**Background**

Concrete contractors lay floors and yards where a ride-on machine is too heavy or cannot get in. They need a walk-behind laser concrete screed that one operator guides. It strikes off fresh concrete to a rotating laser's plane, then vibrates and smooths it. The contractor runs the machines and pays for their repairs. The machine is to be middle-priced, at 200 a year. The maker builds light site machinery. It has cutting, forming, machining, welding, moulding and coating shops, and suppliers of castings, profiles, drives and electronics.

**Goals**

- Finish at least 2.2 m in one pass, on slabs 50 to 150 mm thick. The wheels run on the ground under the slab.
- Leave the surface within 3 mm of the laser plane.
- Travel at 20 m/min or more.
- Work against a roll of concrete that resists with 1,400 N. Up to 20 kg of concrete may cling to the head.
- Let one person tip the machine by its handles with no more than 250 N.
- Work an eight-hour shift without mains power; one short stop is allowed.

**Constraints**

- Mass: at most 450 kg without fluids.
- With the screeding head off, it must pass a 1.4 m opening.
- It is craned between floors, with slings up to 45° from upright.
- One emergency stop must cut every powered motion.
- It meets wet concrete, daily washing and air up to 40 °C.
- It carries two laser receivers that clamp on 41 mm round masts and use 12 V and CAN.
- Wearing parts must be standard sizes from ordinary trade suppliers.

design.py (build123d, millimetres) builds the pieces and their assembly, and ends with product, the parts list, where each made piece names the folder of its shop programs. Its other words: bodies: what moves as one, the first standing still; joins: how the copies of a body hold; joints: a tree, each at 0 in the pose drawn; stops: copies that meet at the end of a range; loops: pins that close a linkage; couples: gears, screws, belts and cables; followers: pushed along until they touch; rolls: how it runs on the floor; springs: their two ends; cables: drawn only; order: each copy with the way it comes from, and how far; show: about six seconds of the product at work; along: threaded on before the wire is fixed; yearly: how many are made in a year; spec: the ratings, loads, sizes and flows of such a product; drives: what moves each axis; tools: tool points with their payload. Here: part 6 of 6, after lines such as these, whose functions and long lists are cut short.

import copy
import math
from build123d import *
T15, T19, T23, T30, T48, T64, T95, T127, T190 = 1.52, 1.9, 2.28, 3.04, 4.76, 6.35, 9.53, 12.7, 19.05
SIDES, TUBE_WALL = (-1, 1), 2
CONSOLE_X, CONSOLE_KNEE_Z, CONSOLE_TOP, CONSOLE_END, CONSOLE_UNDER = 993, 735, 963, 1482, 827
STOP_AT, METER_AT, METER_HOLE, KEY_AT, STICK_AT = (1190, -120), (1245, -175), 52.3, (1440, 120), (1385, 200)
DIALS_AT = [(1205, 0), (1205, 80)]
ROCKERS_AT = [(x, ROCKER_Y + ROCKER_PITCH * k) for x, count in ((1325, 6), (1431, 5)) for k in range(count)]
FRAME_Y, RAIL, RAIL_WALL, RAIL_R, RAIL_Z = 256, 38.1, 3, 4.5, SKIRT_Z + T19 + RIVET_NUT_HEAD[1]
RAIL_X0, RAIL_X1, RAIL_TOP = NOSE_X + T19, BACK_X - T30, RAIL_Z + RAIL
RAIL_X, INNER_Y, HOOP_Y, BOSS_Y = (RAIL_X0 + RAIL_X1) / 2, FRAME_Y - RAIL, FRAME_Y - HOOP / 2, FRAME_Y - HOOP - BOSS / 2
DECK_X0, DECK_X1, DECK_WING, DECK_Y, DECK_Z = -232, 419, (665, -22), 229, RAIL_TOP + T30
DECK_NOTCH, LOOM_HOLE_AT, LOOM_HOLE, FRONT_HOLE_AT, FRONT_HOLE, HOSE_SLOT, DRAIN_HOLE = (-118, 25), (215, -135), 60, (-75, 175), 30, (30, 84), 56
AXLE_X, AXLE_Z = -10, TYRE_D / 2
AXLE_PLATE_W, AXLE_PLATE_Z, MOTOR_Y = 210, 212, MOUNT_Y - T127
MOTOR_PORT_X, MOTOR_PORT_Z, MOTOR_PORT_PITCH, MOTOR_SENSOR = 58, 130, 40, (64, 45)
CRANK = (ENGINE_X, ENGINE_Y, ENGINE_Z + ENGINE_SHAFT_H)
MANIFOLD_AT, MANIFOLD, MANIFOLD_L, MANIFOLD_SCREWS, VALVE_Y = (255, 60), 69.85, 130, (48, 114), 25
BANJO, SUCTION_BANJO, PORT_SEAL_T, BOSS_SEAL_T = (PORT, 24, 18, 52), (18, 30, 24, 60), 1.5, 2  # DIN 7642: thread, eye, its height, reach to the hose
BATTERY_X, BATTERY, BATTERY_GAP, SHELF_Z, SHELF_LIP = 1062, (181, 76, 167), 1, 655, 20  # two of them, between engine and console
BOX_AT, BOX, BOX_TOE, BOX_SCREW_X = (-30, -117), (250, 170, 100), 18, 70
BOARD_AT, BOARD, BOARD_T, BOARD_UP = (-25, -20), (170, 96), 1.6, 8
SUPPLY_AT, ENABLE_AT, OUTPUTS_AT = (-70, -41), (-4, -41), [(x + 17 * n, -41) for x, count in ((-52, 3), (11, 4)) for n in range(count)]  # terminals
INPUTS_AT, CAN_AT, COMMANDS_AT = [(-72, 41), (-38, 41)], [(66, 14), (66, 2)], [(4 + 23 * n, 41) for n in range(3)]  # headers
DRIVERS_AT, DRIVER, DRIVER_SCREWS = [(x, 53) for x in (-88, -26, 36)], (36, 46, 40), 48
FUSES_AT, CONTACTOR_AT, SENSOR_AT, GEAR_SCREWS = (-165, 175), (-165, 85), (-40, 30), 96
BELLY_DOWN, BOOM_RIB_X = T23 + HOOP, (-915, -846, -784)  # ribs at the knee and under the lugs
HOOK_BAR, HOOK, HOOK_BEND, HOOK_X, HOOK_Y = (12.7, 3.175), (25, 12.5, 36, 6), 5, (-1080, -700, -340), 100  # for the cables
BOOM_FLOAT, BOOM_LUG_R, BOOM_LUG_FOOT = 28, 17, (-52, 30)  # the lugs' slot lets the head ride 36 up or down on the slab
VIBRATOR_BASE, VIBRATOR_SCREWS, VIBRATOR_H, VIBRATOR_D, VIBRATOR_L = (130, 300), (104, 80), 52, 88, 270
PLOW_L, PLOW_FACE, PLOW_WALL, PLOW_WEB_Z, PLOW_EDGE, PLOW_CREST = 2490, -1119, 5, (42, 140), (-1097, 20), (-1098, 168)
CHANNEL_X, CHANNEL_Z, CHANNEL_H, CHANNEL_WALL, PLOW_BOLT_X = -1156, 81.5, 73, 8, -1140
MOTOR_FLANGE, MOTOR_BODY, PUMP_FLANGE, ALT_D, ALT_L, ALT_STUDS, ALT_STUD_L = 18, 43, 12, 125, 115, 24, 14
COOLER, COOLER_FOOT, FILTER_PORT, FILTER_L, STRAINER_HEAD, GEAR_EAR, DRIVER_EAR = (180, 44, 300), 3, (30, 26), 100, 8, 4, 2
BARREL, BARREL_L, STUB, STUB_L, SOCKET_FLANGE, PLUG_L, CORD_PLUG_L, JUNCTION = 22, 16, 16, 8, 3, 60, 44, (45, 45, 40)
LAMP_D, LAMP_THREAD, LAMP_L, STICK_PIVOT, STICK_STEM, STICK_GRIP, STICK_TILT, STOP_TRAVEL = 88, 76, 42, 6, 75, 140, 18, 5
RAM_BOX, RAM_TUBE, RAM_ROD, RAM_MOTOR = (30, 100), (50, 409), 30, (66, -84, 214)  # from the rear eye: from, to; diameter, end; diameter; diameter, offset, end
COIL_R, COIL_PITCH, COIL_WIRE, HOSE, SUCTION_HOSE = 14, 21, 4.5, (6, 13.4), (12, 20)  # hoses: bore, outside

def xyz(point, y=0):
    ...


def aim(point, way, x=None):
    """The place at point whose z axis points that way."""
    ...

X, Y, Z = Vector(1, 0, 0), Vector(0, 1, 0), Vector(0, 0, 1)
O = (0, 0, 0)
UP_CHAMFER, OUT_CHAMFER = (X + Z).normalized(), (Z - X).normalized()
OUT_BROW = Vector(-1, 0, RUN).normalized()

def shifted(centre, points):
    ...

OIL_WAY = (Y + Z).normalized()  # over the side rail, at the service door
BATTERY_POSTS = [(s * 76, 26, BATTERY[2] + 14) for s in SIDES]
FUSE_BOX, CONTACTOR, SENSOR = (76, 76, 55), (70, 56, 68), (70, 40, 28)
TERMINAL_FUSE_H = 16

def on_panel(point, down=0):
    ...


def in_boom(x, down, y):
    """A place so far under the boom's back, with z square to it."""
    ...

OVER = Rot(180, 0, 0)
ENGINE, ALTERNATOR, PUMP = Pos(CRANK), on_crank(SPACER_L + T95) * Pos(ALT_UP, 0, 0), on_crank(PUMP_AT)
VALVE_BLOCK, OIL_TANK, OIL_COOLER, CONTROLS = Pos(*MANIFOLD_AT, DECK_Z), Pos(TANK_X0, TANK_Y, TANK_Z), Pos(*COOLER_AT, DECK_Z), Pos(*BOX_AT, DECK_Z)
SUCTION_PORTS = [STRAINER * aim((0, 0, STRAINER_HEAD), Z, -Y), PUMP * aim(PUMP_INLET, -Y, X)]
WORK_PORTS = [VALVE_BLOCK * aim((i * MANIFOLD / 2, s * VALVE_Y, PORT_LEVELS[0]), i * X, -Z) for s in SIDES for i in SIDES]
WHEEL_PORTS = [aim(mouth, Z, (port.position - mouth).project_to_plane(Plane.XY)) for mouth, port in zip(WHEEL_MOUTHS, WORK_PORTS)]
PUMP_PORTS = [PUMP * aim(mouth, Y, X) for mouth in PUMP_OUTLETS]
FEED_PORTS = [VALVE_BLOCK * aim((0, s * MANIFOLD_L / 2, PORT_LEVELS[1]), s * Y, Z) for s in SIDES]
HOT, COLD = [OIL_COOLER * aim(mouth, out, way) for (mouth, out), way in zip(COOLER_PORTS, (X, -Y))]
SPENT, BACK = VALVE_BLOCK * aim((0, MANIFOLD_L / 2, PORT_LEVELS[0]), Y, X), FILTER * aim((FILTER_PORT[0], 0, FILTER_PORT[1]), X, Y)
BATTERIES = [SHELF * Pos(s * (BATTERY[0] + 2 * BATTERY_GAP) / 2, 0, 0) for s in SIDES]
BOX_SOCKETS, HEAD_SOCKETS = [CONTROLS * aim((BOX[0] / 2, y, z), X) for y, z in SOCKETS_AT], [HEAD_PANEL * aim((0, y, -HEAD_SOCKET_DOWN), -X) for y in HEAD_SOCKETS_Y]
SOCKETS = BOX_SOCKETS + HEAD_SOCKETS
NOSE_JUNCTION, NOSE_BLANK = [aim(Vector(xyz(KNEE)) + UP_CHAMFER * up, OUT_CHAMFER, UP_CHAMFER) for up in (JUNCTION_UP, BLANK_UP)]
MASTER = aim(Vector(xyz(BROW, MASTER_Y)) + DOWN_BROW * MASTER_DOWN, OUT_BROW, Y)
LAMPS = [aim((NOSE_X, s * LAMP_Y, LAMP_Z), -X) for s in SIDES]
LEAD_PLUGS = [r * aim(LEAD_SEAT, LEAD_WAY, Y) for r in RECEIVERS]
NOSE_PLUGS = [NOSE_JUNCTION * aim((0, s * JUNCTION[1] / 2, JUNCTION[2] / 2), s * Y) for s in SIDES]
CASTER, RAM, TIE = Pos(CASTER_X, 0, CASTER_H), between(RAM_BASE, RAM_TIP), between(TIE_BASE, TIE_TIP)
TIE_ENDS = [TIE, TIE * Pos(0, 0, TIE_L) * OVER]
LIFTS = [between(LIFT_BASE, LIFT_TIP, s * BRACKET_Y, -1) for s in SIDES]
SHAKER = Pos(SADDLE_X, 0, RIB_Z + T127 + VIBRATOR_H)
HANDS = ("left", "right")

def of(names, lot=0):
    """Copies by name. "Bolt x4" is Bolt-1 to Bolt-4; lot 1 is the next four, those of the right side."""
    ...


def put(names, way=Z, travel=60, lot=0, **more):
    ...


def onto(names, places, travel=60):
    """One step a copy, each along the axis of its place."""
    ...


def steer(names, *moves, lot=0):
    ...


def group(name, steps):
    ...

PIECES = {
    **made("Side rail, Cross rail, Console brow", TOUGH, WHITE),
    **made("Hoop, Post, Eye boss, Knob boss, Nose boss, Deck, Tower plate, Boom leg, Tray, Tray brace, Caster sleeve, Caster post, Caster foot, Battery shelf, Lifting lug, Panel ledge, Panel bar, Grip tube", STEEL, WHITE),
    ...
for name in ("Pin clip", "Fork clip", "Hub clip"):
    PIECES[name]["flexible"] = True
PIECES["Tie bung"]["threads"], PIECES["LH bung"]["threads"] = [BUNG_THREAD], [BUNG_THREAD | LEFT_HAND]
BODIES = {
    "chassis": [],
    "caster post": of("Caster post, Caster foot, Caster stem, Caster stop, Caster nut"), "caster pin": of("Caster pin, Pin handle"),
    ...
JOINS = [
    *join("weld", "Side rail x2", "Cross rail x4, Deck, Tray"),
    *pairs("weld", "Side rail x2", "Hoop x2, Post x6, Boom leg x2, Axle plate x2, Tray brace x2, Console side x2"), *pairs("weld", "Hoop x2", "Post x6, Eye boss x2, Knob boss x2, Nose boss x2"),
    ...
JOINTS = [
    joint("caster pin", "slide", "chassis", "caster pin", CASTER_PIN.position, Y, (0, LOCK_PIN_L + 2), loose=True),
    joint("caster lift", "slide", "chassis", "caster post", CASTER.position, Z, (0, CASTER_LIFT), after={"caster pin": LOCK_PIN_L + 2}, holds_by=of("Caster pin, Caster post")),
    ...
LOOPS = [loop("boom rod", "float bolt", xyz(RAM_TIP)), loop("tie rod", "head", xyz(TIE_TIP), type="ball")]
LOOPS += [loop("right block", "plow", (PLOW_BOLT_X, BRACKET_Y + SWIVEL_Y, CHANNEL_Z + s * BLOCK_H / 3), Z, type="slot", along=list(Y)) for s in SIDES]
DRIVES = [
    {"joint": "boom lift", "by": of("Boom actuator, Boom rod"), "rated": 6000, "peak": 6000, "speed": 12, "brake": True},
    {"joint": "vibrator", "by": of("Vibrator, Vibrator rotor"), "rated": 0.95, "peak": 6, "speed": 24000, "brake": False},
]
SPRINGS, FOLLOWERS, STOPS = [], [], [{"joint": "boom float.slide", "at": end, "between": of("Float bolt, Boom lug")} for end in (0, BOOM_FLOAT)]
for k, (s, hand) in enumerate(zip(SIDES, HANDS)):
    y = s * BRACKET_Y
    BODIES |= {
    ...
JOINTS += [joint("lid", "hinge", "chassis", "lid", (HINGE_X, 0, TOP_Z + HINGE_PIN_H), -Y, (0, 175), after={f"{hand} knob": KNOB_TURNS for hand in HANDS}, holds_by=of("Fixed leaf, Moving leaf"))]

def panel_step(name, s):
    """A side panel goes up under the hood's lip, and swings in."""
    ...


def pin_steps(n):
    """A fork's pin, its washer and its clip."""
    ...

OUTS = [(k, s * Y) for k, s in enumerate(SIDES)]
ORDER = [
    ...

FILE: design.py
    group("tie rod", [
        put("Tie tube"), *onto("Tie bung, LH bung", [end * OVER for end in TIE_ENDS]), *onto("Jam nut, LH jam nut", [end * OVER for end in TIE_ENDS]),
        *[put(names, -end.z_axis.direction, 80) for names, end in zip(("Rod end, Rod ball", "LH rod end, LH rod ball"), TIE_ENDS)]]),
    put("@tie rod"), *pin_steps(0), *pin_steps(1), *onto("Plug-9, Plug-10, Plug-11", HEAD_SOCKETS, 15),
    # covers, console and wheels
    group("hood", [
        put("Hood"), put("Hinge nut x4", -Z, 20), *[put("Lamp, Lamp lens", -X, lot=k) for k in (0, 1)], put("Lamp ring x2", X), put("Junction, Blanking plug", OUT_CHAMFER), put("Junction nut x2", -OUT_CHAMFER),
        put("Lid"), put("Hinge nut x4", -Z, 20, 1), put("Lid handle"), put("Handle screw x2", -Z), *[put("Fixed leaf, Moving leaf", lot=k) for k in (0, 1)], put("Hinge screw x8")]),
    put("Master switch", OUT_BROW), steer("Switch nut-6", -OUT_BROW * 40, X * 80, Z * 150),
    steer("@hood", (-12, 0, 0), (-220, 0, 220), Z * 300), put("Nose screw x2", -X), put("Eye bolt x2, Star knob x2"), *onto("Cord plug x4", NOSE_PLUGS + LEAD_PLUGS),
    group("right panel", [put("Right panel"), put("Door nut x6", -Y, 20)]), panel_step("Left panel", -1), panel_step("@right panel", 1), put("Skirt screw x8", -Z, 30),
    put("Spark arrester", -Y), put("Dipstick", OIL_WAY, 170), put("Service door", Y), put("Door screw x6", Y),
    group("switches", [
        put("Switch panel"), put(f"Rocker x{len(ROCKERS_AT)}, Dial x2, Key switch, Meter"), put("Stop switch, Stop button"), put("Joystick base, Joystick stem, Joystick grip"), put("Switch nut x5, Meter ring", -Z)]),
    put("@switches"), put("Panel screw x4"),
    *[step for k, out in OUTS for step in (put("Rim, Tyre", out, 160, k), put("Rim bolt x8, Wheel bolt x4", out, 100, k), put("Hub clip", SIDES[k] * X, 45, k))],
]


def run(body, *points):
    """Points of a cable on one body; its direction at each is the mean of the two stretches that meet there."""
    return [(body, Vector(p), None) for p in points]


def leaving(body, place, length):
    return [(body, (place * Pos(0, 0, length)).position, place.z_axis.direction)]


def entering(body, place, length):
    return [(body, (place * Pos(0, 0, length)).position, -place.z_axis.direction)]


def way(body, point, direction):
    return [(body, Vector(point), Vector(direction).normalized())]


def cable(d, *stretches, finish="black rubber"):
    stations = [station for stretch in stretches for station in stretch]
    through = []
    for n, (body, point, direction) in enumerate(stations):
        direction = direction or ((point - stations[n - 1][1]).normalized() + (stations[n + 1][1] - point).normalized()).normalized()
        through.append([body, [round(v, 2) for v in point], [round(v, 3) for v in direction]])
    return {"d": d, "finish": finish, "through": through}


def hose(start, end, banjo=BANJO, size=HOSE):
    """Two even arcs from one banjo to the other."""
    (a, u), (b, v) = [((port * Pos(banjo[3], 0, PORT_SEAL_T + banjo[2] / 2)).position, port.x_axis.direction) for port in (start, end)]
    span, spread = b - a, 2 + 2 * u.dot(v)
    reach = (math.sqrt(span.dot(u - v) ** 2 + spread * span.dot(span)) - span.dot(u - v)) / spread
    return cable(size[1], way("chassis", a, u), way("chassis", (a + b + (u + v) * reach) / 2, span + (v - u) * reach), way("chassis", b, -v))


def coil(body, start, sag, end):
    """A retractile cord that hangs from start through sag to end."""
    line = Edge.make_spline([Vector(p) for p in (start, sag, end)])
    quarters = 4 * round(line.length / COIL_PITCH)
    stations = []
    for n in range(quarters + 1):
        along = line.tangent_at(n / quarters)
        spoke = along.cross(Z).normalized().rotate(Axis(O, along), 90 * n)
        stations += way(body if n < 4 else "chassis", line.position_at(n / quarters) + spoke * COIL_R, along.cross(spoke) + along * (COIL_PITCH / math.tau / COIL_R))
    return stations


def lead(body, plug, end):
    """The straight tail of a coiled cord, from a receiver's plug to the first turn."""
    start = (plug * Pos(0, 0, CORD_PLUG_L + 20)).position
    span = Vector(end) - start
    return leaving(body, plug, CORD_PLUG_L) + [station for part in (0.25, 0.75) for station in way(body, start + span * part, span)]


def from_socket(n):
    return leaving("chassis" if n < len(BOX_SOCKETS) else "boom", SOCKETS[n], SOCKET_FLANGE + PLUG_L)


def down_hole(dx, dy):
    return way("chassis", (LOOM_HOLE_AT[0] + dx, LOOM_HOLE_AT[1] + dy, RAIL_TOP), -Z)


def in_hook(x, y):
    return [station for dx in (12, -12) for station in way("boom", (in_boom(x + dx, BELLY_DOWN + T15 + 6, y)).position, -in_boom(x, 0, y).x_axis.direction)]


def under_boom(y, n):
    """Down ahead of the boom's pivot, and through the hooks under its belly to a socket for the head."""
    return (way("chassis", (-150, y, UNDER_DECK - 10), -X) + way("chassis", (-215, y, 350), -Z) + way("boom", (-231, y, 232), -Z) + way("boom", (-265, y, 198), -X)
            + in_hook(HOOK_X[2], y) + in_hook(HOOK_X[1], y) + entering("boom", HEAD_SOCKETS[n] * OVER, BARREL_L))


def to_plow_actuator(k, y):
    """Along the rear cross tube and up the lift bracket."""
    s = SIDES[k]
    return (in_hook(HOOK_X[0], y) + run("boom", (-1160, s * 125, 258)) + run("head", (-1200, s * 200, 218)) + [station for far in (340, 560) for station in way("head", (-1272, s * far, 201), s * Y)]
            + [station for z in (275, 450) for station in way("head", (-1280, s * 630, z), Z)] + way("head", (-1235, s * 595, 525), X + 0.6 * Z)
            + entering(f"{HANDS[k]} actuator", LIFTS[k] * aim((20, s * 20, 36), s * Y), 0))


def past_shelf(x, s):
    """Down through the gap at the end of the batteries' shelf."""
    return way("chassis", (x, s * HOOP_Y, SHELF_Z + 45), -Z) + way("chassis", (x, s * HOOP_Y, SHELF_Z - 10), -Z)


def backward(stations):
    return [(body, point, direction and -direction) for body, point, direction in stations[::-1]]


def past_cooler(z):
    """Forward along the right side, outside the cooler and inside the posts."""
    return [station for x, y in ((470, 212), (250, 238), (55, 238), (-20, 212)) for station in way("chassis", (x, y, z), -X)]


def to_switch(point, r):
    x, y = point
    return cable(3, way("chassis", CONSOLE_LOOM, X + Z), way("chassis", (x - r - 22, y, CONSOLE_TOP - 52), Z), way("chassis", (x - r, y, CONSOLE_TOP - 22), X))


def in_box(point, z, direction, dx=0, dy=0):
    return way("chassis", (CONTROLS * Pos(point[0] + dx, point[1] + dy, z)).position, direction)


def from_terminal(point):
    """Out of a terminal's mouth and up the box's wall."""
    on_board = shifted(BOARD_AT, [point])[0]
    return in_box(on_board, BOARD_UP + 6, -Y, 2.5, -4) + in_box(on_board, BOARD_UP + 18, Z, 2.5, -14) + in_box(on_board, BOX[2] - 25, X, 30)


def from_header(point):
    on_board = shifted(BOARD_AT, [point])[0]
    return in_box(on_board, BOARD_UP + BOARD_T + 6, Z, 4) + in_box(on_board, BOARD_UP + DRIVER[2], Z, 4)


def from_driver(n, dx):
    return in_box(DRIVERS_AT[n], BOARD_UP + DRIVER[2], Z, dx) + in_box(DRIVERS_AT[n], BOX[2] - 25, X - Y, dx + 14, -18) + in_box(DRIVERS_AT[-1], BOX[2] - 30, X - Z, 40, -28)


def to_socket(n):
    return entering("chassis", SOCKETS[n] * OVER, BARREL_L)


def top(point, high, dx=0, dy=0):
    return (point[0] + dx, point[1] + dy, DECK_Z + high)


UNDER_DECK, CONSOLE_LOOM, STARTER = RAIL_Z - 20, (1160, -150, 830), Vector(CRANK) + (40, 112, 62)
MINUS, PLUS = [[(place * Pos(post)).position for place in BATTERIES] for post in BATTERY_POSTS]

# Splices, where a loom branches
AT_VALVES, AT_BOX, AT_ENGINE, AT_EARTH, AT_MASTER = [way("chassis", *splice) for splice in (
    ((*MANIFOLD_AT, 700), -Z), ((20, -120, 665), -X), ((1045, -195, 520), Z), ((1125, 130, 800), Y - Z), ((1150, -70, 865), X - 2 * Y))]
COILS = [((-1078, -930, 1542), (-770, -520, 1112), (-360, -150, 854)), ((-1081, 930, 1532), (-790, 630, 1110), (-360, 150, 856))]
RED = "#b3261e rubber"

# Supply rails
#   12 V battery rail, 200 A: two batteries in parallel, each behind a 100 A terminal fuse, and the alternator (60 A), all on the battery side of the master switch, which so cannot dump its load. A pass at full vibration draws about 55 A.
#     From the master switch to starter and fuse box (25 mm2). The minus poles and the alternator's earth stud are wired to the engine (25 mm2), and on to the fuse box's earth bar.
#   12 V drive rail, 100 A: fuse box, contactor, and back to five breakers: 25 A for the boom's driver and 10 A for each plow's (socket 4), 50 A for the vibrator, 15 A for the board (socket 8).
#   12 V valve rail, 4 A: from the board through the joystick's off-centre contact, so that no single fault of a transistor or wire drives the wheels with the stick let go.
#   Stop loop, 3 A: key and the stop button's opening contact feed the contactor's coil, so that a stop or a broken wire kills every drive; its closing contact earths the ignition.
#   On the board, behind a 1 A fuse: 12 V for the CAN units, 5 V for the bridge drivers' logic, the speed sensors and the boom actuator's position sensor, 3.3 V for microcontroller, CAN transceiver and console.
# Loads
#   left and right plow actuator, 7 A each: bridge drivers 1 and 3, cut off at 9 A by their current sense; sockets 1 and 3, 1.5 mm2 to sockets 9 and 11 under the boom.
#   boom actuator, 20 A at 6 kN and 10 A with the head: bridge driver 2, cut off at 22 A; socket 2, 4 mm2. Its position sensor is on a board input: drawn in by more than 75, it stops the wheels.
#   vibrator, 40 A at its rating and about 200 A as it starts: 70 A relay in the fuse box, whose coil is a board output on socket 8; 6 mm2 to socket 10 under the boom, two poles for each lead.
#   wheel motors: four valve coils of 1.8 A on the board's PWM outputs, socket 7; their speed sensors on board inputs, socket 5. Cooler fan, 2.5 A: board output, socket 7.
#   laser receivers and tilt sensor: 12 V and CAN from socket 6, the receivers by the junction and the coiled cords. Lamps, 1 A each: board output, socket 6.
#   joystick, dials, eleven rockers and the stop loop's report: board inputs, socket 5; the console's loom also carries the key's and the meter's supply.
CABLES = [
    *[cable(COIL_WIRE, lead(f"{hand} receiver", LEAD_PLUGS[k], COILS[k][0]), coil(f"{hand} receiver", *COILS[k]), entering("chassis", NOSE_PLUGS[k], CORD_PLUG_L)) for k, hand in enumerate(HANDS)],
    cable(7, from_socket(0), down_hole(-10, -15), way("chassis", (140, -150, UNDER_DECK), -X), under_boom(-HOOK_Y, 0)),
    cable(7, from_socket(2), down_hole(-10, 15), way("chassis", (140, -110, UNDER_DECK), -X), run("chassis", (0, 0, UNDER_DECK - 5)), under_boom(HOOK_Y + 6, 2)),
    cable(10, way("chassis", top(FUSES_AT, 40, FUSE_BOX[0] / 2), X), way("chassis", top(FRONT_HOLE_AT, 0), -Z), run("chassis", (-90, 135, UNDER_DECK + 5)), under_boom(HOOK_Y - 6, 1)),
    cable(7, from_socket(8), to_plow_actuator(0, -HOOK_Y)), cable(7, from_socket(10), to_plow_actuator(1, HOOK_Y + 6)),
    cable(10, from_socket(9), in_hook(HOOK_X[0], HOOK_Y - 6), run("boom", (-1160, 60, 250)), run("head", (-1225, 22, 185)), way("head", (-1290, 10, 140), -X), entering("head", SHAKER * aim((44, 0, VIBRATOR_D / 2 + 10), X), 0)),
    cable(8, from_socket(1), down_hole(-14, 0), way("chassis", (140, -132, UNDER_DECK), -X), way("chassis", (-250, -130, UNDER_DECK), -X), run("chassis", (-318, -115, 475)),
          entering("boom actuator", RAM * aim((RAM_MOTOR[1], -RAM_MOTOR[0] / 2 - 3, 50), -Y), 0)),
    cable(12, from_socket(4), down_hole(12, -8), way("chassis", (300, -195, UNDER_DECK), X), way("chassis", (975, -195, UNDER_DECK), X), AT_ENGINE, backward(past_shelf(1095, -1)), way("chassis", CONSOLE_LOOM, X + Z)),
    *[to_switch(point, r) for points, r in ((ROCKERS_AT, 16), ((*DIALS_AT, KEY_AT, STOP_AT, STICK_AT), BARREL / 2), ([METER_AT], 26)) for point in points],
    cable(5, AT_ENGINE, run("chassis", (1040, -120, 622), (1035, -10, 636)), way("chassis", Vector(CRANK) + (268, -40, 100), -X)),  # ignition and starter relay
    *[cable(5, down_hole(12, -8), way("chassis", (200, s * 60 - 100, 325), s * Y - X), way("chassis", (AXLE_X + MOTOR_SENSOR[0], s * (MOTOR_Y - MOTOR_SENSOR[1]), AXLE_Z), -X)) for s in SIDES],
    cable(9, from_socket(6), way("chassis", (200, -85, 625), Z), way("chassis", (220, -5, 735), X + 2 * Y), AT_VALVES),
    *[cable(5, AT_VALVES, way("chassis", (VALVE_BLOCK * Pos(i * 56, s * VALVE_Y, MANIFOLD + 72)).position, -Z)) for i in SIDES for s in SIDES],
    cable(5, AT_VALVES, way("chassis", (190, 75, 670), -X), way("chassis", (OIL_COOLER * Pos(0, -COOLER[1] / 2 - 34, COOLER[2] - 95)).position, Y)),
    cable(8, from_socket(5), way("chassis", (195, -135, 615), Z), way("chassis", (150, -130, 660), -X), AT_BOX),
    cable(5, AT_BOX, run("chassis", (-35, -30, 650)), way("chassis", top(SENSOR_AT, SENSOR[2]), -Z)),
    *[cable(5, AT_BOX, entering("chassis", place * OVER, length)) for place, length in ((NOSE_JUNCTION, BARREL_L), *[(lamp, LAMP_L) for lamp in LAMPS])],
    cable(12, from_socket(3), way("chassis", (196, -25, 543), Y), way("chassis", (158, 13, 552), -X), run("chassis", (-60, 110, 630)), way("chassis", top(FUSES_AT, FUSE_BOX[2], 26, -22), -Z), finish=RED),
    cable(8, from_socket(7), way("chassis", (187, -45, 595), Y + Z), way("chassis", (150, -20, 625), -X), run("chassis", (-60, 125, 655)), way("chassis", top(FUSES_AT, FUSE_BOX[2], 26, -6), -Z), finish=RED),
    *[cable(9, way("chassis", top(FUSES_AT, FUSE_BOX[2], dx, -20), Z), way("chassis", (FUSES_AT[0] + dx, 122, 600), -Y), way("chassis", top(CONTACTOR_AT, CONTACTOR[2], dx), -Z), finish=RED) for dx in (-22, 0)],
    cable(4, leaving("chassis", on_panel(STOP_AT) * OVER, 50), run("chassis", (1120, -200, 830)), past_shelf(1075, -1), way("chassis", (1030, -180, 520), -Z), way("chassis", (965, -180, UNDER_DECK), -X),
          way("chassis", (300, -180, UNDER_DECK), -X), backward(down_hole(12, 12)), run("chassis", (215, -110, 680), (20, -10, 700)), way("chassis", top(CONTACTOR_AT, CONTACTOR[2], 22), -Z)),  # stop loop
    *[cable(9, way("chassis", post + X * 13 + Z * TERMINAL_FUSE_H / 2, X), AT_MASTER, finish=RED) for post in PLUS],
    cable(9, AT_MASTER, way("chassis", (1180, -150, 880), -Y), entering("chassis", MASTER * Pos(5, 0, 0) * OVER, 34), finish=RED),
    cable(9, backward(AT_MASTER), run("chassis", (1130, 180, 815)), past_shelf(1068, 1), way("chassis", (1064, 212, 590), -X - 2 * Y - 2 * Z), way("chassis", (1005, 190, 580), -X), way("chassis", (860, 200, 655), -X),
          run("chassis", (690, 190, 665)), way("chassis", (490, 110, 765), -Y),
          entering("chassis", ALTERNATOR * Pos(ALT_STUDS, 0, 0), ALT_L + ALT_STUD_L), finish=RED),
    cable(9, leaving("chassis", ALTERNATOR * Pos(-ALT_STUDS, 0, 0), ALT_L + ALT_STUD_L), way("chassis", (505, 22, 728), -Y), way("chassis", (545, -18, 726), X), run("chassis", (628, -29, 678), (675, -44, 632)),
          way("chassis", Vector(CRANK) + (8, -100, 45), X)),  # the alternator's earth strap
    cable(9, leaving("chassis", MASTER * Pos(-5, 0, 0) * OVER, 34), way("chassis", (1175, -150, 860), Y), run("chassis", (1145, 170, 810)), past_shelf(1098, 1), way("chassis", (1030, 200, 570), -X),
          way("chassis", STARTER + X * 105 + Y * 15, -X), finish=RED),
    cable(9, way("chassis", STARTER, -X), past_cooler(535), run("chassis", (-100, 200, 600)), way("chassis", top(FUSES_AT, FUSE_BOX[2], 15, 15), -Z), finish=RED),
    *[cable(9, way("chassis", post - Z * 6 + X * 8, X), run("chassis", (1110, post.Y + 30, 840)), AT_EARTH) for post in MINUS],
    cable(9, AT_EARTH, past_shelf(1083, 1), way("chassis", (1020, 205, 540), -X), way("chassis", (890, 208, 515), -X), way("chassis", Vector(CRANK) + (120, 112, -20), -Y)),
    cable(9, way("chassis", Vector(CRANK) + (8, 100, 10), -X), past_cooler(520), run("chassis", (-110, 208, 615)), way("chassis", top(FUSES_AT, FUSE_BOX[2], -15, 20), -Z)),
    # Inside the control box
    *[cable(3, from_terminal(point), to_socket(n)) for point, n in zip([SUPPLY_AT, ENABLE_AT, *OUTPUTS_AT], (7, 4, 6, 5, 7, 6, 6, 6, 6))],
    *[cable(3, from_header(point), to_socket(n)) for point, n in zip([*INPUTS_AT, *CAN_AT, INPUTS_AT[1]], (4, 4, 5, 5, 1))],
    *[cable(3, from_header(point), in_box(driver, BOARD_UP + DRIVER[2], -Z, 0, -6)) for point, driver in zip(COMMANDS_AT, DRIVERS_AT)],
    *[cable(5, from_driver(n, dx), to_socket(socket), finish=finish) for n in range(3) for dx, socket, finish in ((-8, n, "black rubber"), (8, 3, RED))],
    hose(*SUCTION_PORTS, SUCTION_BANJO, SUCTION_HOSE),
    *[hose(start, end) for start, end in (*zip(PUMP_PORTS, FEED_PORTS), *zip(WORK_PORTS, WHEEL_PORTS), (SPENT, HOT), (COLD, BACK))],
]

product = {
    "name": "Walk-behind laser concrete screed", "yearly": 200, "pieces": PIECES, "bodies": BODIES, "joins": JOINS, "joints": JOINTS, "loops": LOOPS, "drives": DRIVES,
    "springs": SPRINGS, "followers": FOLLOWERS, "stops": STOPS,
    "couples": [{"follows": "alternator", "drive": "engine", "between": of("Alternator rotor, Pulley"), "belt": "Belt-1"}],
    "rolls": {"along": [1, 0, 0], "wheels": [["left wheel", "Tyre-1"], ["right wheel", "Tyre-2"], ["caster wheel", "Caster tread-1"]]},
    "tools": [{"on": "Plow-1", "at": list(xyz(PLOW_EDGE)), "payload_kg": 20}],  # it carries nothing but the concrete that clings to it
    "cables": CABLES, "order": ORDER,
    "show": [
        {"move": {"boom lift": -75, "boom float.slide": 0, "left plow lift": -45, "right plow lift": -45}, "seconds": 1},
        {"move": {"roll": -500, "engine": 1440}, "seconds": 1.2},
        {"move": {"boom lift": 0, "left plow lift": 0, "right plow lift": 0}, "seconds": 0.9},
        {"move": {"boom lift": 13, "boom float.slide": BOOM_FLOAT / 2}, "seconds": 0.4},
        {"move": {"roll": 0, "engine": 2880, "vibrator": 2160, "boom float.slide": 22, "left plow lift": -35, "right plow lift": -15}, "seconds": 1.4, "steady": True},
        {"move": {"roll": 500, "engine": 4320, "vibrator": 4320, "boom float.slide": BOOM_FLOAT / 2, "left plow lift": 0, "right plow lift": 0}, "seconds": 1.4, "steady": True},
    ],
    "spec": {"grams": 381000, "volts": 12,
             "loads": [{"on": "Plow-1", "newtons": 1400, "way": [-1, 0, 0], "at": [PLOW_FACE, 0, CHANNEL_Z]}]},  # the roll of concrete ahead of the blade
}
